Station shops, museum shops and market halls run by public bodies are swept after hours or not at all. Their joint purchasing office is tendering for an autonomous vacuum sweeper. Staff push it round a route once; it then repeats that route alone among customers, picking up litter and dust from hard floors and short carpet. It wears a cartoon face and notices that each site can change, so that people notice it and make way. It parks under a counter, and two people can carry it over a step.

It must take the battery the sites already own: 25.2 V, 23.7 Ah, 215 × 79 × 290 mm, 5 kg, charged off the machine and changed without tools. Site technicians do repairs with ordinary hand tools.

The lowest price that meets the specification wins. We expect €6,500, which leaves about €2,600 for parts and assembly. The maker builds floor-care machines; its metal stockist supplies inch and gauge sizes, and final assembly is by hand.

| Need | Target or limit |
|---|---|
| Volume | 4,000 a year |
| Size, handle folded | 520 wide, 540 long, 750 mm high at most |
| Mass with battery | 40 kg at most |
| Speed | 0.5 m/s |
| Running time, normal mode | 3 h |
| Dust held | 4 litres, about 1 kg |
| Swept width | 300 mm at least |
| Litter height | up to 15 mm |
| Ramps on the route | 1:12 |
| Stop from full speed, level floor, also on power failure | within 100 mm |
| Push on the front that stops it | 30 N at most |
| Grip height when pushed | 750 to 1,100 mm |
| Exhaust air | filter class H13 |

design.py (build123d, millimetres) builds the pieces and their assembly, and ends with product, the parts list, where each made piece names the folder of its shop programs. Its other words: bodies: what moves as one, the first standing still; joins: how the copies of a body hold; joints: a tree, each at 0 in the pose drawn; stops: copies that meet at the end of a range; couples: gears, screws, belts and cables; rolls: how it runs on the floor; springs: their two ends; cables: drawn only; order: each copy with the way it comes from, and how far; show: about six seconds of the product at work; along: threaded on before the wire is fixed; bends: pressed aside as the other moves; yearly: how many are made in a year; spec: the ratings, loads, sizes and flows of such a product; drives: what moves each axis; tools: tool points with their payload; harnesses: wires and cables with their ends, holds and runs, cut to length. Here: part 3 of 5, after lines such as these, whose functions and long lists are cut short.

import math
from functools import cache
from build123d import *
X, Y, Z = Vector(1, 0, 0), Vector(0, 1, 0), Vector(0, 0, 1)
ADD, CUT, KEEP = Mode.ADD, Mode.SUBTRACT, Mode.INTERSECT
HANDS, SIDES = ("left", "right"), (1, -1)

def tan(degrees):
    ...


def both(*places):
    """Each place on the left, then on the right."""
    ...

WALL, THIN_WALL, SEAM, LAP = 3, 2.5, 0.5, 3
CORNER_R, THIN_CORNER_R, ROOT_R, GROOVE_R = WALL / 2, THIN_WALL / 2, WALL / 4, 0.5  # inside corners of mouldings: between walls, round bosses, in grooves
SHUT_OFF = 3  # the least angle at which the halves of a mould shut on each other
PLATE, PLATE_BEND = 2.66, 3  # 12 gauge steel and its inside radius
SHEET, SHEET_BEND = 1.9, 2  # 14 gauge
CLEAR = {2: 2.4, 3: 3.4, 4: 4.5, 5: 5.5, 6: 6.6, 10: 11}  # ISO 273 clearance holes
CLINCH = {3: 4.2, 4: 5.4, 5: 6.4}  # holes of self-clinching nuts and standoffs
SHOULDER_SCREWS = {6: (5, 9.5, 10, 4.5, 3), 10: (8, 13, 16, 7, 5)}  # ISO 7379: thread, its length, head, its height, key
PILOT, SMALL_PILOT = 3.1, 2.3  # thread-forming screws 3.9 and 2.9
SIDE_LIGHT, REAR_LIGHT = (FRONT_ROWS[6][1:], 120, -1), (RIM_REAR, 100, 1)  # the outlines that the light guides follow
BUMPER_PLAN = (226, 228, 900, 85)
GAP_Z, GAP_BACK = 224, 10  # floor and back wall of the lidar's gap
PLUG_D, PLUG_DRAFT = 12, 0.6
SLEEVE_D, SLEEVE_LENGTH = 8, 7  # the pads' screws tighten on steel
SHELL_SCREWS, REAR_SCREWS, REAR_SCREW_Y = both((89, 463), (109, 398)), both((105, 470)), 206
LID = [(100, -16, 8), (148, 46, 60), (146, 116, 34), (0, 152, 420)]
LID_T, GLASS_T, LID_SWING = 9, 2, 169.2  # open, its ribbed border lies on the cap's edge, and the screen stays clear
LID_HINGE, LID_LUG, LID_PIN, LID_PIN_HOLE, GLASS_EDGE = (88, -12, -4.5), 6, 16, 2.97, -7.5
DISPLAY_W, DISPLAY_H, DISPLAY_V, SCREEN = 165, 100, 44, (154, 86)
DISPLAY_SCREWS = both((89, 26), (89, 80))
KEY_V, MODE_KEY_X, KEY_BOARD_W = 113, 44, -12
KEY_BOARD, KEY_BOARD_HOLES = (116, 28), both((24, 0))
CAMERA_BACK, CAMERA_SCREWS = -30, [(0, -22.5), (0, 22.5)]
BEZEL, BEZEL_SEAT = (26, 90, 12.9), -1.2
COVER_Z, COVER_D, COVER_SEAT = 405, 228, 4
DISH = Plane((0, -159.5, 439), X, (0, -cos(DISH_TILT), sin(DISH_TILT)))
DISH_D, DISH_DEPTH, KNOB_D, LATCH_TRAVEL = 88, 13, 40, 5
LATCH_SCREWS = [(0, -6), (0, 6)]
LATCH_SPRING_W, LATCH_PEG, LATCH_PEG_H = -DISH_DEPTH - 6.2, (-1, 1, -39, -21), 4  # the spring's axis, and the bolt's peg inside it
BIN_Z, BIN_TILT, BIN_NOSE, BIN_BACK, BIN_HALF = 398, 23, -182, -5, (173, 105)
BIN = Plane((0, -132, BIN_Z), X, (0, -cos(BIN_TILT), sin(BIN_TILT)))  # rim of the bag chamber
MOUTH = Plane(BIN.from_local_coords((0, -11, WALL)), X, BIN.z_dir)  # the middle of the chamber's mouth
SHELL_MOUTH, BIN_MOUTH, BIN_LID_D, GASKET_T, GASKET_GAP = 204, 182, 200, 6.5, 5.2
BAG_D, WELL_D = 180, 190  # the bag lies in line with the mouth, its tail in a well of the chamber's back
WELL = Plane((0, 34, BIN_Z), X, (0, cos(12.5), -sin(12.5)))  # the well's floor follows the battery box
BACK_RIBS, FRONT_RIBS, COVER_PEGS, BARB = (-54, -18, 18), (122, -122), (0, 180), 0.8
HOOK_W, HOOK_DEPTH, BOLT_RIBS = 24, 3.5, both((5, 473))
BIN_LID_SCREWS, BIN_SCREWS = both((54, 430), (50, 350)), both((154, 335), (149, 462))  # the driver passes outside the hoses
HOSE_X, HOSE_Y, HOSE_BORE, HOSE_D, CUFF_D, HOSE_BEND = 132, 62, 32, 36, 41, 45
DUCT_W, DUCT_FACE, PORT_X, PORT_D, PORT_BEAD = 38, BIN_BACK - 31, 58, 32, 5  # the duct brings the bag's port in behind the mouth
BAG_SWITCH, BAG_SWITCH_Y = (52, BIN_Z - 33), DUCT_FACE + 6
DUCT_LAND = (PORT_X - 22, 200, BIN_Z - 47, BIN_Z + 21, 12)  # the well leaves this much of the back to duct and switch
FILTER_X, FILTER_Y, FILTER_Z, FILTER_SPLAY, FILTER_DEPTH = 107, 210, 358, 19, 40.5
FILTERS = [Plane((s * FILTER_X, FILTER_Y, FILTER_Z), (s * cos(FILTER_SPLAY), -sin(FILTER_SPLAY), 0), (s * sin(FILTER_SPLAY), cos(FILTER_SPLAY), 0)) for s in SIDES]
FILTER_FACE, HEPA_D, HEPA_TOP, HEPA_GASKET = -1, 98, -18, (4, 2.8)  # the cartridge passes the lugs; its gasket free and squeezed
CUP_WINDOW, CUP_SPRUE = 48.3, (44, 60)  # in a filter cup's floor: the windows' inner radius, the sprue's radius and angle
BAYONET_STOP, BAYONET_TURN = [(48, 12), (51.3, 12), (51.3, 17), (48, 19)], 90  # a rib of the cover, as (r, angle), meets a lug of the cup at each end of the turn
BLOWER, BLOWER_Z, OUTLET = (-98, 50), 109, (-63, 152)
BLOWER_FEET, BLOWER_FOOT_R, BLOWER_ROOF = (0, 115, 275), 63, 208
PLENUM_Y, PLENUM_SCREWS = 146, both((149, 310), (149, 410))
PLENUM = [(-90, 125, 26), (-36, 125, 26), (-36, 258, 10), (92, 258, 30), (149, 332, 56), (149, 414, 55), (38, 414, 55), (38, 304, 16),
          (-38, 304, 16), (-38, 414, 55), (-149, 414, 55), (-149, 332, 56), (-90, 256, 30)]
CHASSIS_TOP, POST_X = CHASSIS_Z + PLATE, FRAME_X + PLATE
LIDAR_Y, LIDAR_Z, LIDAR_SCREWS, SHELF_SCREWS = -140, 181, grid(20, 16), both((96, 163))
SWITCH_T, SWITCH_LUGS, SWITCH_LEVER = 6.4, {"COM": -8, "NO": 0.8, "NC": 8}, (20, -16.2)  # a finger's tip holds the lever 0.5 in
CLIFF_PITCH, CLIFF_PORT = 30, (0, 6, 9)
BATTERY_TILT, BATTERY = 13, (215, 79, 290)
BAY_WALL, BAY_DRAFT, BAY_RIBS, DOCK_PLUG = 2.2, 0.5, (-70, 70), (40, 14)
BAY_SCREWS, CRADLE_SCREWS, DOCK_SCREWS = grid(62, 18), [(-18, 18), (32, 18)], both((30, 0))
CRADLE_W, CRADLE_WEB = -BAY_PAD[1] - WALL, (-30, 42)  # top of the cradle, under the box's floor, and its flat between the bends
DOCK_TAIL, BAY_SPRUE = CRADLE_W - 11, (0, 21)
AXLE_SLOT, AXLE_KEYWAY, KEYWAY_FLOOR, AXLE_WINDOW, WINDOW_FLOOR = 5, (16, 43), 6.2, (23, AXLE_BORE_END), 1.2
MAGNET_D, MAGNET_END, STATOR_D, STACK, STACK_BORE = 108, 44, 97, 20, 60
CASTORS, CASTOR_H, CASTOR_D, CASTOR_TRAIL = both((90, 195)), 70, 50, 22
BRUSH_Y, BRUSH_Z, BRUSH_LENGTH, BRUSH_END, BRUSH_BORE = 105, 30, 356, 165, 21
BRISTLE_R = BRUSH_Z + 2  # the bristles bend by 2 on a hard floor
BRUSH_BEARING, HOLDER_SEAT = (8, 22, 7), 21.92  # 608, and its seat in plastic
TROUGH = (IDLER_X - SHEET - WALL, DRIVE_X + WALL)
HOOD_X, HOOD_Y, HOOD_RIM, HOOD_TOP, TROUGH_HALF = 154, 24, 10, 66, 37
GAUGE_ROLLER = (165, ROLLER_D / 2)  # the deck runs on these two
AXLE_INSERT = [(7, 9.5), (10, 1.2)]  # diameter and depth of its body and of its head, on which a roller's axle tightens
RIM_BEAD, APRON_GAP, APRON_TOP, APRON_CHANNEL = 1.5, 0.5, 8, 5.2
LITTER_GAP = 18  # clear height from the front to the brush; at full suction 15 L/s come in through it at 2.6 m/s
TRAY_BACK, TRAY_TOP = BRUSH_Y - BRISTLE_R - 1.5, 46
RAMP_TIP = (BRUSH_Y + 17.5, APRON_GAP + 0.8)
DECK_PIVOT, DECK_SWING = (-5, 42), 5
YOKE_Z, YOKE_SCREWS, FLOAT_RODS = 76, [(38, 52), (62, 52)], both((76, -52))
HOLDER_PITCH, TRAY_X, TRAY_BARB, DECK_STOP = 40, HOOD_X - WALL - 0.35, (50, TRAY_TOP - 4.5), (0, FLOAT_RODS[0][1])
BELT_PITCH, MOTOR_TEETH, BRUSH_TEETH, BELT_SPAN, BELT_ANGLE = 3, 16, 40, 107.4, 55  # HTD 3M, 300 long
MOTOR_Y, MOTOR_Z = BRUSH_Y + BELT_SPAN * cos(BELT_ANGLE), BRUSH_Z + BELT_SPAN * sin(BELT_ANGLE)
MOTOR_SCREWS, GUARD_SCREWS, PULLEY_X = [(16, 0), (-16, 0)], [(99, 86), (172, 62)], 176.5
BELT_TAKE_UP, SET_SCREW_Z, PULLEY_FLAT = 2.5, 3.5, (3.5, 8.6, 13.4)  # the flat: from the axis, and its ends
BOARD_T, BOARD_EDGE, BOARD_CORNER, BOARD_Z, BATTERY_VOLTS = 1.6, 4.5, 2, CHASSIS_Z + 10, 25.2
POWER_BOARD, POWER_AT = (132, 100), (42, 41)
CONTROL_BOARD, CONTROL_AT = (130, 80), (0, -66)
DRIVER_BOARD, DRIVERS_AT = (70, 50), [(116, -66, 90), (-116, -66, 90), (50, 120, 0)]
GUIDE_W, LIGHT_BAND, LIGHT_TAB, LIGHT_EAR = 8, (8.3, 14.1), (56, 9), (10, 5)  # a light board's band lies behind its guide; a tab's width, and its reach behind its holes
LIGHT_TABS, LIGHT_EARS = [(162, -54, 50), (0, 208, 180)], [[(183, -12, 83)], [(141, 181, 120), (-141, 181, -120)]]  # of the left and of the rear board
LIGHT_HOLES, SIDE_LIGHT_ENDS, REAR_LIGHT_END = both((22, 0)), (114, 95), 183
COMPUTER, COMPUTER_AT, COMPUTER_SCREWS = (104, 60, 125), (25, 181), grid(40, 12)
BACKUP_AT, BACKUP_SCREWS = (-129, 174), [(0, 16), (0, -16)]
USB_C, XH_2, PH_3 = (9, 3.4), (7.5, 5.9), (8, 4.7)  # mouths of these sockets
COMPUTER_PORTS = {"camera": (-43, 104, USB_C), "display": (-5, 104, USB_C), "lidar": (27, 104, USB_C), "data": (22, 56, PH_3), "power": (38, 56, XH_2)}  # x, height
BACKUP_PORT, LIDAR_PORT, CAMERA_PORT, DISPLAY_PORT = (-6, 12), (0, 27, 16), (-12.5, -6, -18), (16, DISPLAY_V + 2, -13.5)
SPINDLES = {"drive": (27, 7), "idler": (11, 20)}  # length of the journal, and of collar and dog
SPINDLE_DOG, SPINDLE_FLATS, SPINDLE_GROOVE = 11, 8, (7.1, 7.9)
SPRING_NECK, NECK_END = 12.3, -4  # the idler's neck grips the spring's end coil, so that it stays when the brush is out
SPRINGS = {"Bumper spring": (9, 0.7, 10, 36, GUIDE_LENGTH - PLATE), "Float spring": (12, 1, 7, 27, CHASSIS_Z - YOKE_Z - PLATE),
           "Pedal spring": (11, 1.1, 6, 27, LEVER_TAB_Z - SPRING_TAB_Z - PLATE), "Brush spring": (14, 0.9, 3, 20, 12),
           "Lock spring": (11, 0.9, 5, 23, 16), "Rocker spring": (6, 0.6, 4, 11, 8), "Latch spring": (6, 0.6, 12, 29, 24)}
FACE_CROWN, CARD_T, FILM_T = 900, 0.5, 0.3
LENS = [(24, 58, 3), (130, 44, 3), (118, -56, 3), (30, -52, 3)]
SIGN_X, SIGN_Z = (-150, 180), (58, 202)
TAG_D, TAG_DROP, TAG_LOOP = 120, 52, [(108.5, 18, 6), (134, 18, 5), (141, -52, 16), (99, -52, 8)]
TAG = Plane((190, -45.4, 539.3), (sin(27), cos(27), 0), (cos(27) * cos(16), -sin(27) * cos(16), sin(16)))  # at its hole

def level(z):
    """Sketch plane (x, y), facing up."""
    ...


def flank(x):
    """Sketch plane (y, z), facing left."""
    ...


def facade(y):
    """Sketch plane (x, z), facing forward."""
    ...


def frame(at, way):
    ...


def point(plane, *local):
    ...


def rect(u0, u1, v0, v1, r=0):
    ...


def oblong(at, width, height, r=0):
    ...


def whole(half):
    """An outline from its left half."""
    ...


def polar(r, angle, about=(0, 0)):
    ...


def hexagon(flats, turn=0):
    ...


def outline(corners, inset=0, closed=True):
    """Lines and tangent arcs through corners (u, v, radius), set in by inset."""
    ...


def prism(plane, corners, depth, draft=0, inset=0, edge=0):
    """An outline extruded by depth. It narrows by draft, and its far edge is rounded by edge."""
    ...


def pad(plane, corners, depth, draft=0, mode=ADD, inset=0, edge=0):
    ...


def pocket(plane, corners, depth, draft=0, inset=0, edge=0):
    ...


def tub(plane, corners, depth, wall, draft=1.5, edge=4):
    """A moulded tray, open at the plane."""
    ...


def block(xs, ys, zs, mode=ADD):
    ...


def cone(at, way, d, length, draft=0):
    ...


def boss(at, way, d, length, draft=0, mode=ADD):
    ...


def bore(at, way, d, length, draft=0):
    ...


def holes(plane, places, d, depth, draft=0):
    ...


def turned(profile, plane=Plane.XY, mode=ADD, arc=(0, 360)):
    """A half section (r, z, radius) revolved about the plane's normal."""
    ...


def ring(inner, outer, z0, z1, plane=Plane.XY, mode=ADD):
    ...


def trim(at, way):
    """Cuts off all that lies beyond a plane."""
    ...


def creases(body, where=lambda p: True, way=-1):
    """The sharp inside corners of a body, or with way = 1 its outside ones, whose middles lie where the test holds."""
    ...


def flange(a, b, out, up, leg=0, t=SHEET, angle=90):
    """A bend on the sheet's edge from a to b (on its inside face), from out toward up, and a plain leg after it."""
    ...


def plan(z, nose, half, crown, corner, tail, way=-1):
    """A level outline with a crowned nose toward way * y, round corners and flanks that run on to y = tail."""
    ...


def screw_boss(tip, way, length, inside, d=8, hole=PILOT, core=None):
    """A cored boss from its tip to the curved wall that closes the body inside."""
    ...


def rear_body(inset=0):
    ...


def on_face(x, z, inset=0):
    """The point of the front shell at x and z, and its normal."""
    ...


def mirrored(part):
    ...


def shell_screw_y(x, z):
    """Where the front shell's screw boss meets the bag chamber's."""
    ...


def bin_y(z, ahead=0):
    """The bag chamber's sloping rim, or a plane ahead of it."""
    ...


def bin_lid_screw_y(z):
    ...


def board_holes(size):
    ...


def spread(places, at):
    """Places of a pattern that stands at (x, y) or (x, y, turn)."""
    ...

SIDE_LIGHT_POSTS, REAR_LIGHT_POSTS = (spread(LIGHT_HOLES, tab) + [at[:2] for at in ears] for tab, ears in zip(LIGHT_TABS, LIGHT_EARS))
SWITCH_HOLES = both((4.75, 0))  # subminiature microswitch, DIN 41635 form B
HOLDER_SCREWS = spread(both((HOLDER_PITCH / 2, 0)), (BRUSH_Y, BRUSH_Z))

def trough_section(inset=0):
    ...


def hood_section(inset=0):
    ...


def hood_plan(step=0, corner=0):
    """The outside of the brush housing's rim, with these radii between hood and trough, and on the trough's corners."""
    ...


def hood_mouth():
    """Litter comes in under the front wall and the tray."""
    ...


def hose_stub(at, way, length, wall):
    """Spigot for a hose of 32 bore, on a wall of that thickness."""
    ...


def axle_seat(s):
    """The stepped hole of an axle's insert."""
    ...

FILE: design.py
def make_brush_housing():
    with BuildPart() as housing:
        pad(flank(TROUGH[0]), trough_section(), TROUGH[1] - TROUGH[0])
        pad(flank(-HOOD_X), hood_section(), 2 * HOOD_X)
        block((-HOOD_X, HOOD_X), (HOSE_Y, BRUSH_Y), (HOOD_TOP, HOOD_TOP + WALL))
        fillet(creases(housing.part, lambda p: abs(p.X) > HOSE_X), CORNER_R)  # between hood and trough; it runs out in the roof
        trim((0, 0, HOOD_TOP), Z)
        y, z = GAUGE_ROLLER
        lug = [(y - 25, HOOD_RIM), (y + 8, HOOD_RIM), (y + 7.5, z + 6, 6), (y - 27, z + 24)]
        hub = [(y - 7, HOOD_RIM), (y + 7, HOOD_RIM), (y + 6.5, z + 6.5, 6), (y - 6.5, z + 6.5, 6)]
        for s in SIDES:
            for corners, thick in ((lug, WALL), (hub, AXLE_INSERT[0][1] + 1)):
                add(prism(flank(s * HOOD_X), corners, -s * (thick + 1)) & prism(frame((s * (HOOD_X - thick), y, z), (s, 0, -tan(0.6))), oblong((0, 0), 99, 99), 20))
            add(axle_seat(s), mode=CUT)
        fillet(creases(housing.part, lambda p: BRUSH_Y < p.Y < BRUSH_Y + TROUGH_HALF), CORNER_R)  # roots of the lugs
        pad(level(HOOD_RIM), hood_plan(CORNER_R), RIM_BEAD, inset=-BARB)  # bead for the apron
        trim((TROUGH[1], 0, 0), X)
        for section, (x0, x1) in ((trough_section, TROUGH), (hood_section, (-HOOD_X, HOOD_X))):
            room = (prism(flank(x0), section(WALL), x1 - x0) & prism(level(0), rect(x0, x1, 0, 200), 70, 0.5, WALL - BRUSH_Z * tan(0.5))).solid()
            add(room.fillet(CORNER_R, creases(room, lambda p: p.Z > HOOD_TOP - WALL - 0.1 and abs(p.X) > HOSE_X, 1)), mode=CUT)
        add(hood_mouth(), mode=CUT)
        hose_stub((HOSE_X, HOSE_Y, HOOD_TOP), Z, 20, WALL)
        fillet(creases(housing.part, lambda p: p.Z > HOOD_TOP - 0.1), ROOT_R)
        holes(flank(TROUGH[0]), [(BRUSH_Y, BRUSH_Z)], 27.1, 400)
        holes(flank(TROUGH[0]), HOLDER_SCREWS, CLEAR[4], 400)
        holes(flank(-HOOD_X), YOKE_SCREWS, CLEAR[4], 2 * HOOD_X)
        pocket(flank(-HOOD_X), oblong(TRAY_BARB, 17, 7), 2 * HOOD_X)
    return housing.part


def make_hood_apron():
    """A rubber channel on the rim, open to the front. Lips shut its sides; the brush sweeps litter up the ramp at its back and throws it overhead into the tray."""
    (right, left), (y, z), jaw = TROUGH, RAMP_TIP, BRUSH_Y + TROUGH_HALF - WALL - 1.7
    front, back = BRUSH_Y - TROUGH_HALF, BRUSH_Y + TROUGH_HALF
    with BuildPart() as apron:
        pad(level(APRON_TOP), hood_plan(), APRON_CHANNEL, inset=-2.4)
        pocket(level(APRON_TOP), hood_plan(), 6, inset=WALL + 1.7)
        for x, ys in ((right + 1.2, (front, back)), (left - 1.2, (front, back)), *both((HOOD_X - 1.2, (HOOD_Y + 6, front)))):
            pad(level(APRON_TOP), rect(x - 0.8, x + 0.8, *ys), APRON_GAP - APRON_TOP, 2)
        pad(flank(right + 5), [(y, z), (y + 0.6, APRON_GAP), (jaw - 3.5, APRON_TOP), (jaw, APRON_TOP), (jaw, APRON_TOP + APRON_CHANNEL)], left - right - 10)
        for high, inset in ((4, 0), (RIM_BEAD, -BARB)):
            add(prism(level(HOOD_RIM), hood_plan(CORNER_R), high, inset=inset) - prism(level(HOOD_RIM), hood_plan(0, WALL + CORNER_R), high, inset=WALL - 0.2), mode=CUT)
        block((WALL - 0.2 - HOOD_X, HOOD_X - WALL + 0.2), (HOOD_Y, BRUSH_Y), (APRON_TOP, HOOD_TOP), CUT)  # way of the tray
        trim((0, HOOD_Y + 5, 0), -Y)
        trim((left, 0, 0), X)  # the motor plate stands here
        for at in both((HOOD_X - WALL / 2, back + 2)):  # and here the rollers' lugs
            pocket(level(HOOD_RIM), oblong(at, WALL + 2 * CORNER_R, 6), 4)
    return apron.part


def make_hopper_tray():
    half, crest, (y, z) = TRAY_X, HOOD_X - WALL + BARB, TRAY_BARB
    with BuildPart() as tray:
        tub(level(TRAY_TOP), rect(-half, half, HOOD_Y + 5, TRAY_BACK, 4), LITTER_GAP - TRAY_TOP, 2, 0.8)
        for s in SIDES:
            pad(facade(y + 8), [(s * (half - 1), z - 5.2), (s * crest, z - 2.2), (s * crest, z - 1.6), (s * (half - 1), z + 4)], 16)  # ramps in and out
    return tray.part


def make_deck_yoke():
    half, lap = HOOD_X - PLATE_BEND, YOKE_Z - PLATE_BEND
    with BuildPart() as yoke:
        pad(level(YOKE_Z), rect(-half, half, -70, -34), PLATE)
        for s in SIDES:
            flange((s * half, -70, YOKE_Z), (s * half, -34, YOKE_Z), X * s, -Z, t=PLATE)
            pad(flank(s * HOOD_X), [(-70, lap), (-70, 54, 8), (-30, 31, 12), (20, 31, 10), (30, 43, 6), (69.5, 43, 4), (69.5, 61, 4), (28, 61, 4), (20, 54, 4), (-34, 54, 8), (-34, lap)], s * PLATE)
            holes(flank(s * HOOD_X), [DECK_PIVOT], 9, s * PLATE)
            holes(flank(s * HOOD_X), YOKE_SCREWS, CLINCH[4], s * PLATE)
        for at in FLOAT_RODS:
            pocket(level(YOKE_Z), oblong(at, 7, 15, 3.4), PLATE)
    return yoke.part


def belt_plan():
    return [(BRUSH_Y - 29, 6, 8), (BRUSH_Y + 30, 6, 12), (MOTOR_Y + 22, MOTOR_Z - 8, 14), (MOTOR_Y + 22, MOTOR_Z + 22, 18), (MOTOR_Y - 20, MOTOR_Z + 22, 18), (BRUSH_Y - 29, 42, 14)]


def make_motor_plate():
    with BuildPart() as plate:
        pad(Plane.XY, belt_plan(), SHEET)
        for at in GUARD_SCREWS:
            boss((*at, 0), Z, 20, SHEET)
        for places, d in (([(BRUSH_Y, BRUSH_Z)], 27.1), (HOLDER_SCREWS, CLEAR[4]), (GUARD_SCREWS, CLINCH[3])):
            holes(Plane.XY, places, d, SHEET)
        for at, d in [((0, 0), 22.4), *[(at, CLEAR[4]) for at in MOTOR_SCREWS]]:  # slots that set the belt's tension
            pocket(Plane((MOTOR_Y, MOTOR_Z, 0), polar(1, BELT_ANGLE + 90), Z), oblong(at, d, d + 2 * BELT_TAKE_UP, d / 2 - 0.25), SHEET)
    return plate.part


def make_belt_guard():
    with BuildPart() as guard:
        for at in GUARD_SCREWS:
            boss((*at, 0), Z, 20, 2, 2)
        tub(Plane.XY, belt_plan(), 26, 2, 1)
        holes(Plane.XY, GUARD_SCREWS, CLEAR[3], 2)
    return guard.part


def make_bearing_holder(stock=0):
    """z = 0 is the bearing's inner face. With stock: as moulded."""
    width = BRUSH_BEARING[2]
    with BuildPart() as holder:
        boss((0, 0, 0), Z, 26.7, WALL + SHEET, -0.6)
        pad(level(WALL + SHEET), whole([(0, -18.5, 16), (26, -6, 5), (26, 6, 5), (0, 18.5, 16)]), 3.6, 2)
        bore((0, 0, 0), Z, HOLDER_SEAT - 2 * stock, width)
        bore((0, 0, width), Z, 18.5, 2)
        holes(Plane.XY, both((HOLDER_PITCH / 2, 0)), CLEAR[4], 10)
    return holder.part


def spindle_profile(kind):
    """z = 0 is the shoulder at the bearing, whose seat is m5; the dog points to -z."""
    (journal, dog), r, (g0, g1) = SPINDLES[kind], SPINDLE_DOG / 2, SPINDLE_GROOVE
    step = [(3, g0), (3, g1), (3.99, g1)] if kind == "idler" else [(3.99, g0 + 0.2)]
    neck = [(r, NECK_END), (SPRING_NECK / 2, NECK_END + 0.8), (SPRING_NECK / 2, -2)] if kind == "idler" else [(r, -2)]
    return [(0, -dog), (r - 1, -dog), (r, 1 - dog), *neck, (7.5, -2), (7.5, -0.5), (5.5, -0.5), (5.5, 0), (4.005, 0), (4.005, g0), *step, (3.99, journal - 0.5), (3.5, journal), (0, journal)]


def spindle(kind):
    with BuildPart() as part:
        turned(spindle_profile(kind))
        for s in SIDES:
            block((s * SPINDLE_FLATS / 2, s * 8), (-8, 8), (-SPINDLES[kind][1], NECK_END if kind == "idler" else -2), CUT)
        if kind == "drive":
            block((PULLEY_FLAT[0], 5), (-5, 5), PULLEY_FLAT[1:], CUT)
    return part.part


def make_drive_spindle():
    return spindle("drive")


def make_idler_spindle():
    return spindle("idler")


def make_felt_ring():
    with BuildPart() as felt:
        ring(15.4, 26, 0, 1.5)
    return felt.part


def brush_core_section():
    """A tube with a channel for each row of bristles."""
    corners = [(-4.2, 12.3), (-4.2, 17.5), (-1.7, 17.5), (-1.7, 16.4), (-2.3, 16), (-2.3, 12.6), (2.3, 12.6), (2.3, 16), (1.7, 16.4), (1.7, 17.5), (4.2, 17.5), (4.2, 12.3), (9.9, 9.9, 12)]
    return [(*spread([c[:2]], (0, 0, -90 * k))[0], *c[2:]) for k in range(4) for c in corners]


def make_brush_core():
    with BuildPart() as core:
        pad(Plane.XY, brush_core_section(), BRUSH_LENGTH)
        bore((0, 0, 0), Z, BRUSH_BORE, BRUSH_LENGTH)
    return core.part


def make_brush_cap():
    with BuildPart() as cap:
        turned([(0, 2), (15.5, 2), (15.6, 0), (BRUSH_BORE / 2 - 0.06, 0), (BRUSH_BORE / 2 - 0.12, -7), (BRUSH_BORE / 2 - 0.6, -9), (7.8, -9), (7.6, -5), (0, -5)])
        for k in range(4):  # keys in the core's channels
            pad(Plane.XY.rotated((0, 0, 90 * k)), rect(-2.1, 2.1, 12.9, 15.2), -2.6, 1)
        with BuildSketch(level(2)):
            Circle(SPINDLE_DOG / 2 + 0.1)
            Rectangle(SPINDLE_FLATS + 0.2, 20, mode=KEEP)
        extrude(amount=-8, taper=-5, mode=CUT)  # flared, so that the brush tilts out
        for s in SIDES:
            pocket(level(2), oblong((s * 7.3, 0), 2.2, 7, 1), -5, 1)
    return cap.part


# ================================================================ Air path

def bin_section():
    return oblong((0, BIN_Z), 2 * BIN_HALF[0], 2 * BIN_HALF[1], 58)


def behind(plane, gap=0):
    """All that lies more than gap behind a plane."""
    return prism(plane.offset(-gap), oblong((0, 0), 600, 600), -300)


def bag_well(inset=0):
    y = BIN_BACK - inset
    return cone((0, y, BIN_Z), Y, WELL_D - 2 * inset, 70, 0.8) - prism(facade(y), rect(*DUCT_LAND), -70, -0.8, WALL - inset) & behind(WELL, inset)

def make_bag_chamber():
    with BuildPart() as chamber:
        tub(facade(BIN_NOSE), bin_section(), BIN_NOSE - BIN_BACK, WALL, 1, 6)
        trim(BIN.origin, BIN.z_dir)
        add(bag_well())
        add(bag_well(WALL), mode=CUT)
        fillet(creases(chamber.part, lambda p: p.Y > BIN_BACK - 1), CORNER_R)
        for x in BACK_RIBS:  # they keep the bag off the well's floor
            root, crest = (WELL.offset(-1) * outline(oblong((x, 0), 2.4, 136), inset) for inset in (0, 0.2))
            add(Solid.make_loft([root, Pos(0, -4) * crest], True))
        for s in SIDES:
            hose_stub((s * HOSE_X, BIN_BACK, BIN_Z), Y, 20, WALL)
        tower, high = (BAG_SWITCH[0], BIN_BACK, BAG_SWITCH[1]), BIN_BACK - BAG_SWITCH_Y  # it holds the switch up to the bag's collar
        boss(tower, -Y, 25, high, 2)
        bore(tower, -Y, 20, high - WALL, 2)
        for dz in (-16, -8, 0, 8, 16):  # guard screen over the outlet
            pad(facade(BIN_BACK - WALL), oblong((-HOSE_X, BIN_Z + dz), 52, 2), 8, 1.5)
        for x, z in BIN_SCREWS:
            boss((x, GAP_BACK, z), -Y, 8, GAP_BACK - BIN_BACK, -1)
        holes(facade(GAP_BACK), BIN_SCREWS, PILOT, GAP_BACK - BIN_BACK, 0.6)
        bore(tower, -Y, 12, high)
    return chamber.part


def make_bag_duct():
    """The rubber diaphragm of the bag's collar grips its port behind the bead."""
    r, port = PORT_D / 2, frame((PORT_X, DUCT_FACE, BIN_Z), -Y)
    with BuildPart() as duct:
        tub(facade(BIN_BACK - WALL), oblong(((HOSE_X + PORT_X) / 2, BIN_Z), HOSE_X - PORT_X + DUCT_W + 4, DUCT_W, 16), BIN_BACK - WALL - DUCT_FACE, THIN_WALL, 0.6, 2)
        turned([(0, 0), (r, 0), (r, PORT_BEAD - 1.5), (r + BARB, PORT_BEAD - 0.7), (r + BARB, PORT_BEAD), (r - 0.8, 16), (0, 16)], port)
        bore(point(port, 0, 0, -THIN_WALL), -Y, PORT_D - 4.4, 19, 0.6)
    return duct.part


def mouth_disc(d):
    """A circle in the plane of the chamber's mouth, drawn along y."""
    return Solid.extrude(Pos(0, 30) * Face(Wire.make_circle(d / 2, MOUTH)), Y * -60)


def make_chamber_front():
    with BuildPart() as plate:
        pad(facade(BIN_NOSE), bin_section(), BIN_NOSE - BIN_BACK, 1)
        pad(BIN, oblong((0, 0), 500, 500), WALL, mode=KEEP)
        for x, z in SHELL_SCREWS:
            screw_boss((x, shell_screw_y(x, z), z), Y, 60, prism(BIN.offset(1), oblong((0, 0), 500, 500), 80), core=prism(BIN.offset(WALL + 0.2), oblong((0, 0), 500, 500), 80))
        for x in FRONT_RIBS:
            root, crest = (BIN.offset(WALL) * outline(oblong((x, -10), 2, 170), inset) for inset in (0, 0.25))
            add(Solid.make_loft([root, Pos(0, -12) * crest], True))
        add(mouth_disc(BIN_MOUTH), mode=CUT)
    return plate.part


def make_bin_gasket():
    """A lip, drawn free, that the lid bends with some 5 N. It leans outward, so that the suction presses it on."""
    r = BIN_MOUTH / 2 + 0.5
    with BuildPart() as gasket:
        turned([(r, 0), (r + 7, 0), (r + 7, 1.4), (r + 2, 1.4), (r + 6.6, GASKET_T - 0.6), (r + 6, GASKET_T), (r, 1.6)])
    return gasket.part


def make_inner_lid():
    with BuildPart() as lid:
        add(Pos(BIN.z_dir * GASKET_GAP) * mouth_disc(BIN_LID_D))
        pad(BIN.offset(WALL + GASKET_GAP), oblong((0, 0), 500, 500), WALL, mode=KEEP)
        behind_bolt = prism(DISH.offset(-DISH_DEPTH - 2 * WALL - 0.4), oblong((0, 0), 200, 200), -60)
        for x, z in BOLT_RIBS:  # they back the latch bolt near its nose
            add(prism(facade(bin_y(z)), oblong((x, z), 2.6, 14), 40, 0.6) & behind_bolt)
        for x, z in BIN_LID_SCREWS:
            boss((x, bin_lid_screw_y(z), z), Y, 13, 20, -2)
        trim(point(BIN, 0, 0, WALL + GASKET_GAP), -BIN.z_dir)
        for x, z in BIN_LID_SCREWS:
            bore((x, bin_lid_screw_y(z) + THIN_WALL, z), Y, 8.2, 20, -2)
            bore((x, bin_lid_screw_y(z), z), Y, CLEAR[4], 3)
    return lid.part


def make_latch_knob():
    """In the dish's frame."""
    floor = -DISH_DEPTH + 0.2
    with BuildPart() as knob:
        turned([(KNOB_D / 2, floor), (KNOB_D / 2 - 1, 1, 3), (0, 1), (0, -1.5), (KNOB_D / 2 - 3.2, -1.5, 1), (KNOB_D / 2 - 2.4, floor)])
        for k in range(-4, 5):  # ribs for the finger that pushes it down
            boss((*polar(KNOB_D / 2 - 0.5, 90 + 7 * k), floor), Z, 1.8, 10, 1.5)
        for at in LATCH_SCREWS:
            boss((*at, floor - WALL - 0.4), Z, 7.4, DISH_DEPTH + 2, -0.6)
        holes(level(floor - WALL - 0.4), LATCH_SCREWS, SMALL_PILOT, DISH_DEPTH + 1, 0.6)
    return knob.part


def latch_nose():
    """It reaches behind the shell's mouth."""
    face = -DISH_DEPTH - WALL - 0.2
    _, lip, keep = DISH.to_local_coords(on_face(0, BIN_Z + SHELL_MOUTH / 2, COVER_SEAT + WALL)[0])
    return [(lip - 4, face - 1), (lip - 1.6, face - 2.6), (lip + 3.2, keep - 1.8), (lip + 3.2, keep - 0.8), (lip - 2, keep - 0.8)]


def make_latch_bolt():
    face, nose = -DISH_DEPTH - WALL - 0.2, latch_nose()
    with BuildPart() as bolt:
        pad(level(face), whole([(11, -22, 3), (11, 16, 4), (8, 22, 4), (8, nose[1][0] + 0.1)]), -WALL, 2)
        pad(flank(-7.8), nose, 15.6)
        pad(level(face - 1), rect(-5, 5, -22, -19), -7, 1)
        pad(level(LATCH_SPRING_W + LATCH_PEG_H / 2), rect(*LATCH_PEG, 0.8), -LATCH_PEG_H, 1)
        holes(level(face), LATCH_SCREWS, CLEAR[3], -WALL)
    return bolt.part


def blower_notches():
    """For the outlet, open to the side so that the wall ends square, and for the leads."""
    x = OUTLET[0] - BLOWER[0]
    outlet = prism(facade(0), [(x - 19, 90), (x + 30, 90), (x + 30, OUTLET[1] + 15.5), (x - 15, OUTLET[1] + 15.5, 14)], -70)
    return [outlet.split(frame((0, 8.5, CHASSIS_TOP), Y - Z * tan(SHUT_OFF))), prism(facade(-40), [(12.7, 90), (29.3, 90), (27, 134, 5), (15, 134, 5)], 25)]


def make_blower_housing():
    """About the blower's axis."""
    with BuildPart() as housing:
        for a in BLOWER_FEET:
            pad(level(CHASSIS_TOP).rotated((0, 0, a)), [(50, -8), (BLOWER_FOOT_R + 6, -6, 5), (BLOWER_FOOT_R + 6, 6, 5), (50, 8)], WALL, 2)
        turned([(0, CHASSIS_TOP), (56, CHASSIS_TOP), (54.5, BLOWER_ROOF, 3.5), (0, BLOWER_ROOF)])
        turned([(0, CHASSIS_TOP), (53, CHASSIS_TOP), (51.5, BLOWER_ROOF - WALL, 0.8), (0, BLOWER_ROOF - WALL)], mode=CUT)
        for a in (100, 220, 340):  # ribs that hold the upper ring down
            pad(level(BLOWER_ROOF - 1).rotated((0, 0, a)), rect(36, 53.5, -1.2, 1.2), BLOWER_Z + 81 - BLOWER_ROOF + 1, 1)
        hose_stub((-HOSE_X - BLOWER[0], HOSE_Y - BLOWER[1], BLOWER_ROOF), Z, 20, WALL)
        add(blower_notches(), mode=CUT)
        holes(level(CHASSIS_TOP), [polar(BLOWER_FOOT_R, a) for a in BLOWER_FEET], CLEAR[4], WALL)
    return housing.part


def make_inlet_ring():
    with BuildPart() as rubber:
        turned([(42, 65), (52.1, 65), (51.9, 81), (32, 81), (32, 77), (42, 77)])
    return rubber.part


def make_motor_ring():
    with BuildPart() as rubber:
        turned([(25, CHASSIS_TOP - BLOWER_Z), (53.1, CHASSIS_TOP - BLOWER_Z), (53, 0), (41, 0, 2), (40, 10), (34, 10), (34, 0), (25, 0)])
    return rubber.part


def plenum_roof(inset=0):
    """Two faces on which the filter cups stand, and a flat between them."""
    a, b = (tuple(point(FILTERS[0], u, 0, -FILTER_DEPTH - inset))[:2] for u in (72, -60))
    return prism(level(100), whole([(a[0], 130), a, b]), 350)


def make_plenum():
    with BuildPart() as plenum:
        for inset, mode in ((0, ADD), (THIN_WALL, CUT)):
            add(prism(facade(PLENUM_Y + THIN_WALL), PLENUM, -60, 1.2, inset) & plenum_roof(inset), mode=mode)
        fillet(creases(plenum.part), THIN_CORNER_R)  # outside, the cups are welded on right up to the edge
        holes(facade(PLENUM_Y), [(point(cup, 0, 0, -FILTER_DEPTH).X, FILTER_Z) for cup in FILTERS], 68, -60)
        stubs = [point(cup, *polar(*CUP_SPRUE), -FILTER_DEPTH) for cup in FILTERS]
        holes(facade(PLENUM_Y), [(at.X, at.Z) for at in stubs], 7, -60)  # room for the stubs of the cups' sprues; their floors close it
    return plenum.part


def make_plenum_back():
    with BuildPart() as back:
        pad(facade(PLENUM_Y), PLENUM, -THIN_WALL)
        for x, z in PLENUM_SCREWS:
            pad(facade(PLENUM_Y), oblong((x - math.copysign(12, x), z), 40, 22, 6), -THIN_WALL)
        holes(facade(PLENUM_Y), PLENUM_SCREWS, CLEAR[4], -THIN_WALL)
        turned([(0, 0), (14.65, 0), (14.45, 16), (13.8, 18), (0, 18)], frame((OUTLET[0], PLENUM_Y, OUTLET[1]), -Y))
        bore((OUTLET[0], PLENUM_Y + THIN_WALL, OUTLET[1]), -Y, 25, 21, 0.8)
    return back.part


def filter_cup(place):
    """About the filter's axis; its mouth follows the rear shell."""
    floor = THIN_WALL - FILTER_DEPTH
    with BuildPart() as cup:
        turned([(37, -FILTER_DEPTH), (54.4, -FILTER_DEPTH), (55, -13.5), (58.3, -7.5), (59.3, 14), (57, 14), (56, -6.5), (52.6, -12.5), (52, floor, THIN_CORNER_R), (37, floor)])
        for k in range(3):  # bayonet lugs, and the windows that free them
            turned([(CUP_WINDOW, -FILTER_DEPTH), (52.3, -FILTER_DEPTH), (51.9, floor + 5), (CUP_WINDOW, floor + 5)], mode=CUT, arc=(120 * k - 14, 120 * k + 14))
            turned(rect(HEPA_D / 2 + 0.6, 53.5, -15, -13), arc=(120 * k - 12, 120 * k + 12))
            turned([(HEPA_D / 2 + 0.3, floor), (53, floor), (53, floor + 14), (HEPA_D / 2 + 0.5, floor + 8)], arc=(120 * k + 59, 120 * k + 61))  # centring rib
        add(place.to_local_coords(rear_body(WALL + 0.3)), mode=KEEP)
    return cup.part


def make_filter_cup_left():
    return filter_cup(FILTERS[0])


def make_filter_cup_right():
    return filter_cup(FILTERS[1])


def filter_sector(k):
    return [(*spread([c[:2]], (0, 0, 120 * k + 60))[0], c[2]) for c in ((9, 0, 8), (30, -36, 5), (43.5, -15, 30), (43.5, 15, 30), (30, 36, 5))]


def make_filter_cover():
    vents = [(18, 0), (26, 0), (25, 9), (25, -9), (30, 17), (30, -17), (35, 5), (35, -5), (32, 25), (32, -25), (38, 13), (38, -13)]
    face, back = FILTER_FACE, FILTER_FACE - THIN_WALL
    with BuildPart() as cover:
        turned([(0, face), (50.9, face, 2), (51.5, -12.6), (49.1, -12.6), (49, HEPA_TOP), (47.6, HEPA_TOP), (47.3, back), (0, back)])
        for k in range(3):
            pad(level(face - 2), filter_sector(k), -4.5, 10, inset=-2)
            pocket(level(face), filter_sector(k), -4.2, 10)
            holes(level(face - 4), spread(vents, (0, 0, 120 * k + 60)), 6, -3)
            turned(rect(46, 48.4, face - 1.2, face), mode=CUT, arc=(120 * k - 9, 120 * k + 9))  # slot in the rim
            turned(rect(48, 51.8, HEPA_TOP, -15), arc=(120 * k - 11, 120 * k + 11))
        pad(level(-15), [polar(*at) for at in BAYONET_STOP], 3)
    return cover.part


# ================================================================ Glass and trim

def make_display_glass():
    with BuildPart() as glass:
        pad(Plane.XY, whole(LID), -GLASS_T, inset=3)
        trim((0, GLASS_EDGE, 0), -Y)
        for s in SIDES:
            pocket(Plane.XY, oblong((s * LID_HINGE[0], LID_HINGE[1]), LID_LUG + 1, 16, 1), -GLASS_T)
        pocket(Plane.XY, oblong((0, DISPLAY_V), *SCREEN, 1), -GLASS_T, inset=-0.3)
        holes(Plane.XY, [(0, KEY_V)], 22.6, -GLASS_T)
        for at in both((MODE_KEY_X, KEY_V)):
            pocket(Plane.XY, oblong(at, 20.6, 10.6, 5.2), -GLASS_T)
    return glass.part


def make_start_bezel():
    with BuildPart() as bezel:
        turned([(11.3, 0), (14.8, 0), (14.2, 13, 1.2), (11.2, 13)])
    return bezel.part


def make_start_key():
    with BuildPart() as key:
        turned([(0, 13.5), (10.6, 13.5, 2), (11, -4.5), (13.8, -4.5), (14, KEY_BOARD_W), (13.2, KEY_BOARD_W), (13, -5.3), (8, -5.3), (7.6, 10), (3, 10), (2.5, -6.6), (0, -6.6)])
    return key.part


def make_mode_key():
    with BuildPart() as key:
        tub(level(KEY_BOARD_W), oblong((0, 0), 26, 15, 6), 7.5, 0.7, 1, 1.2)
        pad(level(-6.6), oblong((0, 0), 20, 10, 4.8), 7.4, 1, edge=1)
    return key.part


def make_camera_bezel():
    with BuildPart() as bezel:
        pad(Plane.XY, oblong((0, 0), *BEZEL), 2.2, 10)
        pocket(Plane.XY, oblong((0, 0), 21.4, 85.4, 10.6), 2.2)
    return bezel.part


def make_camera_window():
    with BuildPart() as window:
        pad(Plane.XY, oblong((0, 0), 21, 85, 10.4), 1.5)
    return window.part


def light_line(size, tail, way, inset, z=0):
    return plan(z, *[v - inset for v in size], tail - way * inset, way)


def light_guide(line, xs, ys):
    with BuildPart() as guide:
        for inset, mode in ((0, ADD), (GUIDE_W, CUT)):
            extrude(Face(light_line(*line, inset, -1.5)), 3, Z, mode=mode)
        block(xs, ys, (-2, 2), KEEP)
    return guide.part


def make_side_light_guide():
    return light_guide(SIDE_LIGHT, (83.4, 220), (-130, 95.6))


def make_rear_light_guide():
    return light_guide(REAR_LIGHT, (3, 200), (185.4, 240))


def make_stop_disc():
    with BuildPart() as disc:
        ring(22.3, 60, 0, CARD_T)
    return disc.part


# ================================================================ The shop's cut-outs, without their print

def face_plane(x, z):
    at, normal = on_face(x, z)
    return Plane(at, Z.cross(normal), normal)


def bowed(flat, radius, t):
    """A flat cut-out bent about the y axis, so that it lies on a crown of that radius."""
    extrude(flat, 60, both=True)
    ring(2 * radius, 2 * (radius + t), -300, 300, Plane((0, 0, -radius), -Z, Y), KEEP)


def glasses_outline():
    with BuildSketch() as flat:
        add(Face(outline([(-28, 4), (0, 12, 40), (28, 4), (28, 13), (0, 21, 48), (-28, 13)])))
        for s in SIDES:
            lens = [(s * u, v, r) for u, v, r in LENS[::-s]]
            add(Face(outline(lens)))
            add(Face(outline(lens, 8)), mode=CUT)
    return flat.sketch


def smile_outline():
    with BuildSketch() as flat:
        SlotArc(Edge.make_three_point_arc((-94, 18), (0, 0), (62, 8)), 4)
    return flat.sketch


def sign_outline():
    corner, *others = rect(*SIGN_X, *SIGN_Z, 3)
    return Face(outline([corner, *whole([(-44, SIGN_Z[0], 2), (-44, SIGN_Z[0] - 22, 3)]), *others]))


def make_glasses():
    with BuildPart() as glasses:
        bowed(glasses_outline(), FACE_CROWN, CARD_T)
    return glasses.part


def make_smile():
    with BuildPart() as smile:
        bowed(smile_outline(), FACE_CROWN, FILM_T)
    return smile.part


def make_bumper_sign():
    with BuildPart() as sign:
        bowed(sign_outline(), BUMPER_PLAN[2], CARD_T)
    return sign.part


def make_eye():
    with BuildPart() as eye:
        boss((0, 0, 0), Z, 48, FILM_T)
    return eye.part


def make_cheek():
    with BuildPart() as cheek:
        pad(Plane.XY, oblong((0, 0), 56, 40, 19.9), FILM_T)
    return cheek.part


def make_tongue():
    with BuildPart() as tongue:
        pad(Plane.XY, [(-28, -26, 1), (18, -14, 20), (28, 22, 14), (-8, 24, 14)], FILM_T)
    return tongue.part


def make_tag():
    with BuildPart() as tag:
        boss((0, -TAG_DROP, 0), Z, TAG_D, CARD_T)
        bore((0, 0, 0), Z, 6, CARD_T)
    return tag.part


def make_tag_tie():
    """It hangs round the left lift handle."""
    loop = level(point(TAG, 0, 1.4, 0).Z) * outline(TAG_LOOP)
    with BuildPart() as tie:
        with BuildSketch(frame(loop @ 0, loop % 0)):
            Circle(1)
        sweep(path=loop)
    return tie.part


# ================================================================ Boards and springs

def bare_board(size, places, d=3.2):
    with BuildPart() as board:
        pad(Plane.XY, oblong((0, 0), *size, BOARD_CORNER), BOARD_T)
        holes(Plane.XY, places, d, BOARD_T)
    return board.part


def make_power_board():
    return bare_board(POWER_BOARD, board_holes(POWER_BOARD))


def make_control_board():
    return bare_board(CONTROL_BOARD, board_holes(CONTROL_BOARD))


def make_driver_board():
    return bare_board(DRIVER_BOARD, board_holes(DRIVER_BOARD))


def light_board(line, xs, ys, tab, ears, posts):
    """Side-view LEDs along its outer edge shine into the guide's inner edge."""
    outer, inner = (Face(light_line(*line, inset)) for inset in LIGHT_BAND)
    with BuildPart() as board:
        block(xs, ys, (0, BOARD_T))
        extrude(inner, BOARD_T, Z, mode=CUT)
        for at, (width, reach) in [(tab, LIGHT_TAB), *[(at, LIGHT_EAR) for at in ears]]:
            pad(Plane(standing(at, 0)), rect(-width / 2, width / 2, -30, reach, BOARD_CORNER), BOARD_T)
        extrude(outer, BOARD_T, Z, mode=KEEP)
        holes(Plane.XY, posts, 3.2, BOARD_T)
    return board.part


def make_light_board_right():
    return light_board(SIDE_LIGHT, (SIDE_LIGHT_ENDS[0], 220), (-130, SIDE_LIGHT_ENDS[1]), LIGHT_TABS[0], LIGHT_EARS[0], SIDE_LIGHT_POSTS)


def make_light_board_left():
    return mirrored(make_light_board_right())


def make_light_board_rear():
    return light_board(REAR_LIGHT, (-200, 200), (REAR_LIGHT_END, 240), LIGHT_TABS[1], LIGHT_EARS[1], REAR_LIGHT_POSTS)


def make_key_board():
    return bare_board(KEY_BOARD, KEY_BOARD_HOLES)


def make_spring(name):
    outside, wire, _, _, fitted = SPRINGS[name]
    return make_ring(outside - 2 * wire, outside, 0, fitted)


# ================================================================ Bought parts

def make_ring(inner, outer, z0, z1):
    """Bearing rings, washers, inserts, standoffs and spring pins."""
    with BuildPart() as part:
        ring(inner, outer, z0, z1)
    return part.part


def make_screw(name):
    kind, size = name.rsplit(" ", 1)
    d, length = map(float, size.lstrip("M").split("x"))
    head, high, key = {2: (3.8, 2, 1.5), 2.9: (5.5, 2.3, 2.4), 3: (5.7, 1.65, 2), 3.9: (7.4, 3.1, 3.2), 4: (7.6, 2.2, 2.5), 5: (9.5, 2.75, 3), 6: (10.5, 3.3, 4), 10: (17.5, 5.5, 6)}[d]
    crown = [(head / 2, high)] if kind == "Cap screw" else [(head / 2, 0.2 * high), (0.42 * head, high, 0.6 * high)]
    with BuildPart() as screw:
        turned([(0, -length), (0.38 * d, -length), (d / 2, 0.12 * d - length), (d / 2, 0), (head / 2, 0), *crown, (0, high)])
        pocket(level(high), hexagon(key), -0.7 * high)
    return screw.part


def make_shoulder_screw(d, length):
    """ISO 7379."""
    thread, tail, head, high, key = SHOULDER_SCREWS[d]
    with BuildPart() as screw:
        turned([(0, -tail), (thread / 2 - 0.5, -tail), (thread / 2, 0.5 - tail), (thread / 2, 0), (d / 2, 0), (d / 2, length),
                (head / 2, length), (head / 2, length + high, 0.5), (0, length + high)])
        pocket(level(length + high), hexagon(key), -0.55 * high)
    return screw.part


def make_nut(d, flats, high, collar=0):
    """With collar: the height over a lock nut's nylon ring."""
    with BuildPart() as nut:
        pad(Plane.XY, hexagon(flats), high)
        if collar:
            turned([(0, high), (0.47 * flats, high), (0.4 * flats, collar), (0, collar)])
        bore((0, 0, 0), Z, d, high + collar)
    return nut.part


def make_clinch_nut(d, outside, high):
    with BuildPart() as nut:
        turned([(d / 2, -0.9), (CLINCH[d] / 2, -0.9), (CLINCH[d] / 2, 0), (outside / 2, 0), (outside / 2, high), (d / 2, high)])
    return nut.part


def make_pad_sleeve():
    with BuildPart() as sleeve:
        ring(5.3, SLEEVE_D, 0, SLEEVE_LENGTH)
        ring(5.3, 11, SLEEVE_LENGTH, SLEEVE_LENGTH + 1)
    return sleeve.part


def make_headed_insert():
    with BuildPart() as insert:
        for d, depth in AXLE_INSERT:
            ring(5, d, -depth, 0)
    return insert.part


def make_hose_tie(d):
    with BuildPart() as tie:
        ring(d, d + 2.6, -2.4, 2.4)
        pad(flank(d / 2 + 0.2), oblong((0, 0), 8, 7.9, 1.6), 5.4)
    return tie.part


def make_e_clip():
    with BuildPart() as clip:
        ring(6, 12, 0, 0.7)
        block((0, 7), (-2.6, 2.6), (0, 0.7), CUT)
    return clip.part


def make_screw_plug():
    with BuildPart() as plug:
        r = PLUG_D / 2
        turned([(0, 0), (r - 0.08, 0, 0.5), (r - 0.05, -1.6), (r + 0.18, -2), (r + 0.2, -3), (r - 0.4, -4), (r - 1.3, -4), (r - 1.4, -1.2), (0, -1.2)])  # its bead grips the hole
    return plug.part


def make_wheel_stator():
    """Its leads come off the winding on the open side of its web."""
    low, web, r = MAGNET_END - STACK, AXLE_WINDOW[1], STACK_BORE / 2
    with BuildPart() as stator:
        turned([(7.99, web), (r, web), (r, low), (STATOR_D / 2, low), (STATOR_D / 2, MAGNET_END), (r, MAGNET_END),
                (r, web + 4), (14, web + 4), (14, MAGNET_END), (7.99, MAGNET_END)])
        block((-2.45, 2.45), (KEYWAY_FLOOR + 0.1, 9), (web, web + 8))  # key
        with BuildSketch(level(low - 3)):  # coils
            with PolarLocations(40.5, 27):
                Rectangle(11, 7)
        extrude(amount=STACK + 6)
        with BuildSketch(level(low)):  # slots
            with PolarLocations(45, 27, 180 / 27):
                Rectangle(10, 1.6)
        extrude(amount=STACK, mode=CUT)
    return stator.part


def make_wheel_magnets():
    with BuildPart() as rotor:
        ring(STATOR_D + 1.2, MAGNET_D - 0.06, MAGNET_END - STACK, MAGNET_END)
        with BuildSketch(level(MAGNET_END)):
            with PolarLocations(STATOR_D / 2 + 1, 30):
                Rectangle(4, 1.4)
        extrude(amount=-STACK, mode=CUT)
    return rotor.part


def make_encoder_head():
    with BuildPart() as head:
        block((-7, 7), (-24, -15), (MAGNET_END - STACK + 0.6, AXLE_WINDOW[1]))
    return head.part


def make_castor_head():
    with BuildPart() as head:
        turned([(0, 15), (4, 15), (5, 14), (5, 0), (18, 0, 2), (18, -4), (6, -4), (6, -6.4), (8.5, -6.4), (8.5, -8.4), (0, -8.4)])
    return head.part


def make_castor_fork():
    axle = CASTOR_D / 2 - CASTOR_H
    with BuildPart() as fork:
        boss((0, 0, -4.2), -Z, 36, 2)
        for s in SIDES:
            pad(flank(s * 11), [(-12, -5), (12, -5), (CASTOR_TRAIL + 12, axle - 8, 7), (CASTOR_TRAIL - 6, axle - 8, 7)], s * 2)
            boss((s * 13, CASTOR_TRAIL, axle), X * s, 10, 2.4)
        boss((-12, CASTOR_TRAIL, axle), X, 6, 24)
        bore((0, 0, -4), -Z, 12.2, 3)
    return fork.part


def make_castor_wheel():
    r = CASTOR_D / 2
    with BuildPart() as wheel:
        half = [(3.1, 10.8), (7, 10.8), (7, 4.5), (18.5, 4.5), (18.5, 9), (r, 9, 3.6)]
        turned(half + [(c[0], -c[1], *c[2:]) for c in half[::-1]])
    return wheel.part


def make_brush_motor():
    with BuildPart() as motor:
        turned([(0, -63), (21, -63, 2), (21, 0, 1), (11, 0), (11, 1.8), (2.55, 1.8), (2.55, -8), (11.4, -8), (11.4, -52), (2.55, -52), (2.55, -60), (0, -60)])
        holes(Plane.XY, MOTOR_SCREWS, 4, -7.5)
    return motor.part


def make_brush_motor_rotor():
    with BuildPart() as rotor:
        turned([(0, -59), (2.5, -59), (2.5, -51.9), (11, -51.9), (11, -8.1), (2.5, -8.1), (2.5, 24), (0, 24)])
        block((2, 3), (-3, 3), (4, 24), CUT)
    return rotor.part


def make_pulley(teeth, shaft, hub, flanged=False):
    """HTD 3M for a 9 mm belt."""
    r = teeth * BELT_PITCH / math.tau - 0.38
    with BuildPart() as pulley:
        turned([(shaft / 2, 0), (hub / 2, 0), (hub / 2, 7), (r, 7), (r, 19.7), (shaft / 2, 19.7)])
        holes(level(7), [polar(r - 0.3, 360 * k / teeth) for k in range(teeth)], 1.9, 12.7)
        for z in (7, 18.5) * flanged:
            ring(shaft, 2 * r + 3.6, z, z + 1.2)
        bore((0, 0, SET_SCREW_Z), X, 3, hub)
    return pulley.part


def make_set_screw():
    with BuildPart() as screw:
        turned([(0, -4), (1, -4), (1.5, -3.5), (1.5, 0), (0, 0)])
        pocket(Plane.XY, hexagon(1.5), -1.2)
    return screw.part


def make_belt():
    large, small = (n * BELT_PITCH / math.tau for n in (BRUSH_TEETH, MOTOR_TEETH))
    a = math.degrees(math.acos((large - small) / BELT_SPAN))
    with BuildPart() as belt:
        for grow, mode in ((0.8, ADD), (-0.38, CUT)):
            p, q = [polar(large + grow, k) for k in (a, 180, -a)], [polar(small + grow, k, (BELT_SPAN, 0)) for k in (-a, 0, a)]
            loop = Wire([Edge.make_three_point_arc(*p), Edge.make_line(p[2], q[0]), Edge.make_three_point_arc(*q), Edge.make_line(q[2], p[0])])
            extrude(level(8.85) * Face(loop), 9, Z, mode=mode)
    return belt.part


def make_bristle_strip():
    with BuildPart() as strip:
        pad(level(3), whole([(2.2, 12.7), (2.2, 15.9), (1.5, 16.4), (2.2, BRISTLE_R)]), BRUSH_LENGTH - 6)
    return strip.part


def make_rubber_stop(d, high):
    with BuildPart() as stop:
        turned([(0, 6), (2, 6), (2, 0), (d / 2, 0), (d / 2, -high, d / 20), (0, -high)])
    return stop.part


def make_blower():
    x = OUTLET[0] - BLOWER[0]
    with BuildPart() as blower:
        turned([(0, 0), (34, 0), (34, 37), (49, 37, 3), (49, 52), (43, 52), (43, 77), (30, 77), (15, 83), (0, 83)])
        boss((x, 0, OUTLET[1] - BLOWER_Z), Y, 29, 72)
        turned([(0, 3), (4.05, 3), (4.05, 8), (12.5, 8), (12.5, 32), (4.05, 32), (4.05, 54), (24, 54), (24, 40), (46, 40), (46, 50), (41, 50), (41, 75), (29, 75), (13, 81), (13, 83), (0, 83)], mode=CUT)
        bore((x, 3, OUTLET[1] - BLOWER_Z), Y, 25, 70)
    return blower.part


def make_impeller():
    with BuildPart() as impeller:
        turned([(0, 4), (4, 4), (4, 8.1), (12, 8.1), (12, 31.9), (4, 31.9), (4, 58), (38, 58), (38, 59), (6, 59), (4, 66), (0, 66)])
        with BuildSketch(level(59)):
            with PolarLocations(25, 9):
                Rectangle(28, 1, rotation=50)
        extrude(amount=13)
    return impeller.part


def make_hose(foot, stretched=False):
    """From a stub at that height up to the bag chamber; stretched: its lower cuff is drawn as it sits on the stub."""
    with BuildPart() as hose:
        with BuildSketch(level(foot)):
            with Locations((0, HOSE_Y)):
                Circle(HOSE_D / 2)
                Circle(HOSE_BORE / 2, mode=CUT)
        sweep(path=Plane.YZ * outline([(HOSE_Y, foot), (HOSE_Y, BIN_Z, HOSE_BEND), (BIN_BACK + 1, BIN_Z)], closed=False))
        if stretched:
            ring(HOSE_BORE, CUFF_D, 0, 20, frame((0, HOSE_Y, foot), Z))
            bore((0, HOSE_Y, foot), Z, HOSE_BORE + 1, 18)
    return hose.part


def make_dust_bag():
    """Full, it is 565 round, and is drawn straight off its port and out through the mouth of 572."""
    with BuildPart() as bag:
        for inset, mode in ((0, ADD), (0.4, CUT)):
            sack = cone((0, BIN_NOSE, BIN_Z), Y, BAG_D - 2 * inset, 260) & behind(BIN, inset + 0.2) & behind(WELL, inset + WALL + 2)
            sack += cone((0, BIN_NOSE, BIN_Z - 9), Y, BAG_D - 22 - 2 * inset, 120) & behind(BIN, inset - WALL - GASKET_GAP + 0.4)  # it bulges into the mouth
            add(sack - prism(facade(DUCT_FACE - 2 - inset), rect(*DUCT_LAND), -120, inset=-1.5 - inset), mode=mode)
        pad(facade(DUCT_FACE), rect(DUCT_LAND[0], PORT_X + 21, *DUCT_LAND[2:]), 2)  # card collar
        bore((PORT_X, DUCT_FACE, BIN_Z), -Y, PORT_D, 4)
    return bag.part


def make_hepa_filter():
    foot = THIN_WALL - FILTER_DEPTH + HEPA_GASKET[1]
    with BuildPart() as hepa:
        zigzag = [(-48 + 4 * k, foot + (1 if k % 2 else 12)) for k in range(25)]
        pad(flank(-50), zigzag + [(u, v + 2.4) for u, v in zigzag[::-1]], 100)  # pleats
        boss((0, 0, foot), Z, HEPA_D - 8, 20, mode=KEEP)
        ring(HEPA_D - 10, HEPA_D, foot, HEPA_TOP)
        for start in (55.5, 61.5):  # a fork on one of the cup's ribs, so that the cover does not turn it on its gasket
            turned(rect(HEPA_D / 2 - 1, HEPA_D / 2 + 2, foot, foot + 6), arc=(start, start + 3))
        pad(facade(1), whole([(45, HEPA_TOP - 2), (45, HEPA_TOP), (20, HEPA_TOP), (14, HEPA_TOP + 9, 3)]), 2)  # grip
    return hepa.part


def make_battery():
    width, thick, high = BATTERY
    with BuildPart() as battery:
        pad(Plane.XY, oblong((0, 0), width, thick, 7), high, edge=3)
        pocket(Plane.XY, oblong((0, 0), *DOCK_PLUG), 16, inset=-0.6)  # socket
        for s in SIDES:  # carrying grip
            pocket(level(high), oblong((0, s * 18), 92, 20, 6), -28)
        block((-40, 40), (-9, 9), (high - 28, high - 12), CUT)
    return battery.part


def make_battery_dock():
    with BuildPart() as dock:
        pad(level(CRADLE_W), oblong((0, 0), 72, 20, 3), -6)
        pad(level(DOCK_TAIL), oblong((0, 0), *DOCK_PLUG, 3), 7 - DOCK_TAIL)
        pad(level(7), oblong((0, 0), *DOCK_PLUG, 3), 4, 30)  # lead-in
        holes(level(CRADLE_W), DOCK_SCREWS, 3, -6)
    return dock.part


def make_backup_battery():
    with BuildPart() as battery:
        pad(Plane.XY, oblong((0, 0), 42, 46, 4), 74, edge=2)
        holes(Plane.XY, BACKUP_SCREWS, 4, 8)
    return battery.part


def make_computer():
    width, deep, high = COMPUTER
    with BuildPart() as computer:
        pad(Plane.XY, oblong((0, 0), width, deep, 3), high)
        for k in range(-5, 6):  # fins
            block((9 * k - 3, 9 * k + 3), (deep / 2 - 12, deep / 2), (0, high), CUT)
        block((-25, 25), (deep / 2 - 12, deep / 2), (36, 86))  # fan
        ring(18, 47, 0, 10, frame((0, deep / 2, 61), -Y), CUT)
        holes(Plane.XY, COMPUTER_SCREWS, 4, 8)
        for x, z, mouth in COMPUTER_PORTS.values():
            pocket(facade(-deep / 2), oblong((x, z), *mouth), -7)
        pocket(flank(-width / 2), oblong(BACKUP_PORT, *XH_2), 7)
    return computer.part


def make_lidar():
    with BuildPart() as lidar:
        pad(Plane.XY, oblong((0, 0), 54, 54, 6), 32)
        turned([(0, 32), (27, 32), (27, 54), (25.5, 55), (22, 82), (23, 83), (23, 89, 2), (0, 89)])
        holes(Plane.XY, LIDAR_SCREWS, 3, 6)
        pocket(facade(LIDAR_PORT[1]), oblong(LIDAR_PORT[::2], *USB_C, 1.6), 7)
    return lidar.part

def make_camera():
    """In the frame of the turret's face."""
    with BuildPart() as camera:
        pad(level(CAMERA_BACK), oblong((0, 0), 25, 90, 10), 25, edge=2)
        for v, d in ((-30, 7), (-14, 11), (12, 9), (29, 7)):
            ring(d - 4, d, -7, -5, Plane.XY.shift_origin((0, v, 0)), CUT)
        holes(level(CAMERA_BACK), CAMERA_SCREWS, 3, 6)
        pocket(flank(CAMERA_PORT[0]), oblong(CAMERA_PORT[1:], *USB_C, 1.6), 7)
    return camera.part


def make_display():
    """Its screen lies the glass's thickness below the lid's face."""
    with BuildPart() as display:
        pad(level(-GLASS_T), oblong((0, DISPLAY_V), DISPLAY_W, DISPLAY_H, 1), -6)
        for u, v in DISPLAY_SCREWS:  # cranked ears of its frame
            s = math.copysign(1, u)
            block((u - s * 9, u - s * 7), (v - 5, v + 5), (KEY_BOARD_W, -GLASS_T - 6))
            block((u - s * 9, u + s * 4), (v - 5, v + 5), (KEY_BOARD_W - BOARD_T, KEY_BOARD_W))
        holes(level(KEY_BOARD_W), DISPLAY_SCREWS, 3.2, -BOARD_T)
        pad(level(-8), oblong((0, DISPLAY_V + 22), 90, 40, 3), -10)
        pocket(facade(DISPLAY_PORT[1]), oblong(DISPLAY_PORT[::2], *USB_C, 1.6), -7)
    return display.part


def make_cliff_sensor():
    with BuildPart() as sensor:
        pad(Plane.XY, oblong((0, 0), CLIFF_PITCH + 8, 8, 3.9), 2)
        pad(Plane.XY, oblong((0, 0), 22, 12, 1), 14)
        for x, y in both((5, 0)):
            boss((x, y, 0), -Z, 7, 3)
        holes(Plane.XY, both((CLIFF_PITCH / 2, 0)), 3.2, 2)
        pocket(facade(CLIFF_PORT[1]), oblong(CLIFF_PORT[::2], *PH_3), 5)
    return sensor.part


def make_microswitch():
    """It lies flat; its plunger points to -y."""
    with BuildPart() as switch:
        block((-9.9, 9.9), (-7.3, 2.9), (0, SWITCH_T))
        for x in SWITCH_LUGS.values():
            block((x - 0.25, x + 0.25), (2.9, 10.4), (1.8, 4.6))
        holes(Plane.XY, SWITCH_HOLES, 2.35, SWITCH_T)
    return switch.part


def make_switch_lever():
    with BuildPart() as lever:
        pad(level(1.4), [(-9, -7.3), (-8.7, -7.3), (-8.7, -8.3), (21, -16.4), (21, -16.7), (-9, -8.5)], 3.6)
    return lever.part


def make_bag_switch():
    """As the bag's collar holds its plunger in."""
    with BuildPart() as switch:
        turned([(0, 6), (2.5, 6, 1), (2.5, 1.5), (7.5, 1.5), (7.5, 0), (5.95, 0), (5.95, -3.05), (6.4, -3.05), (5.9, -7), (5.9, -20), (0, -20)])
    return switch.part
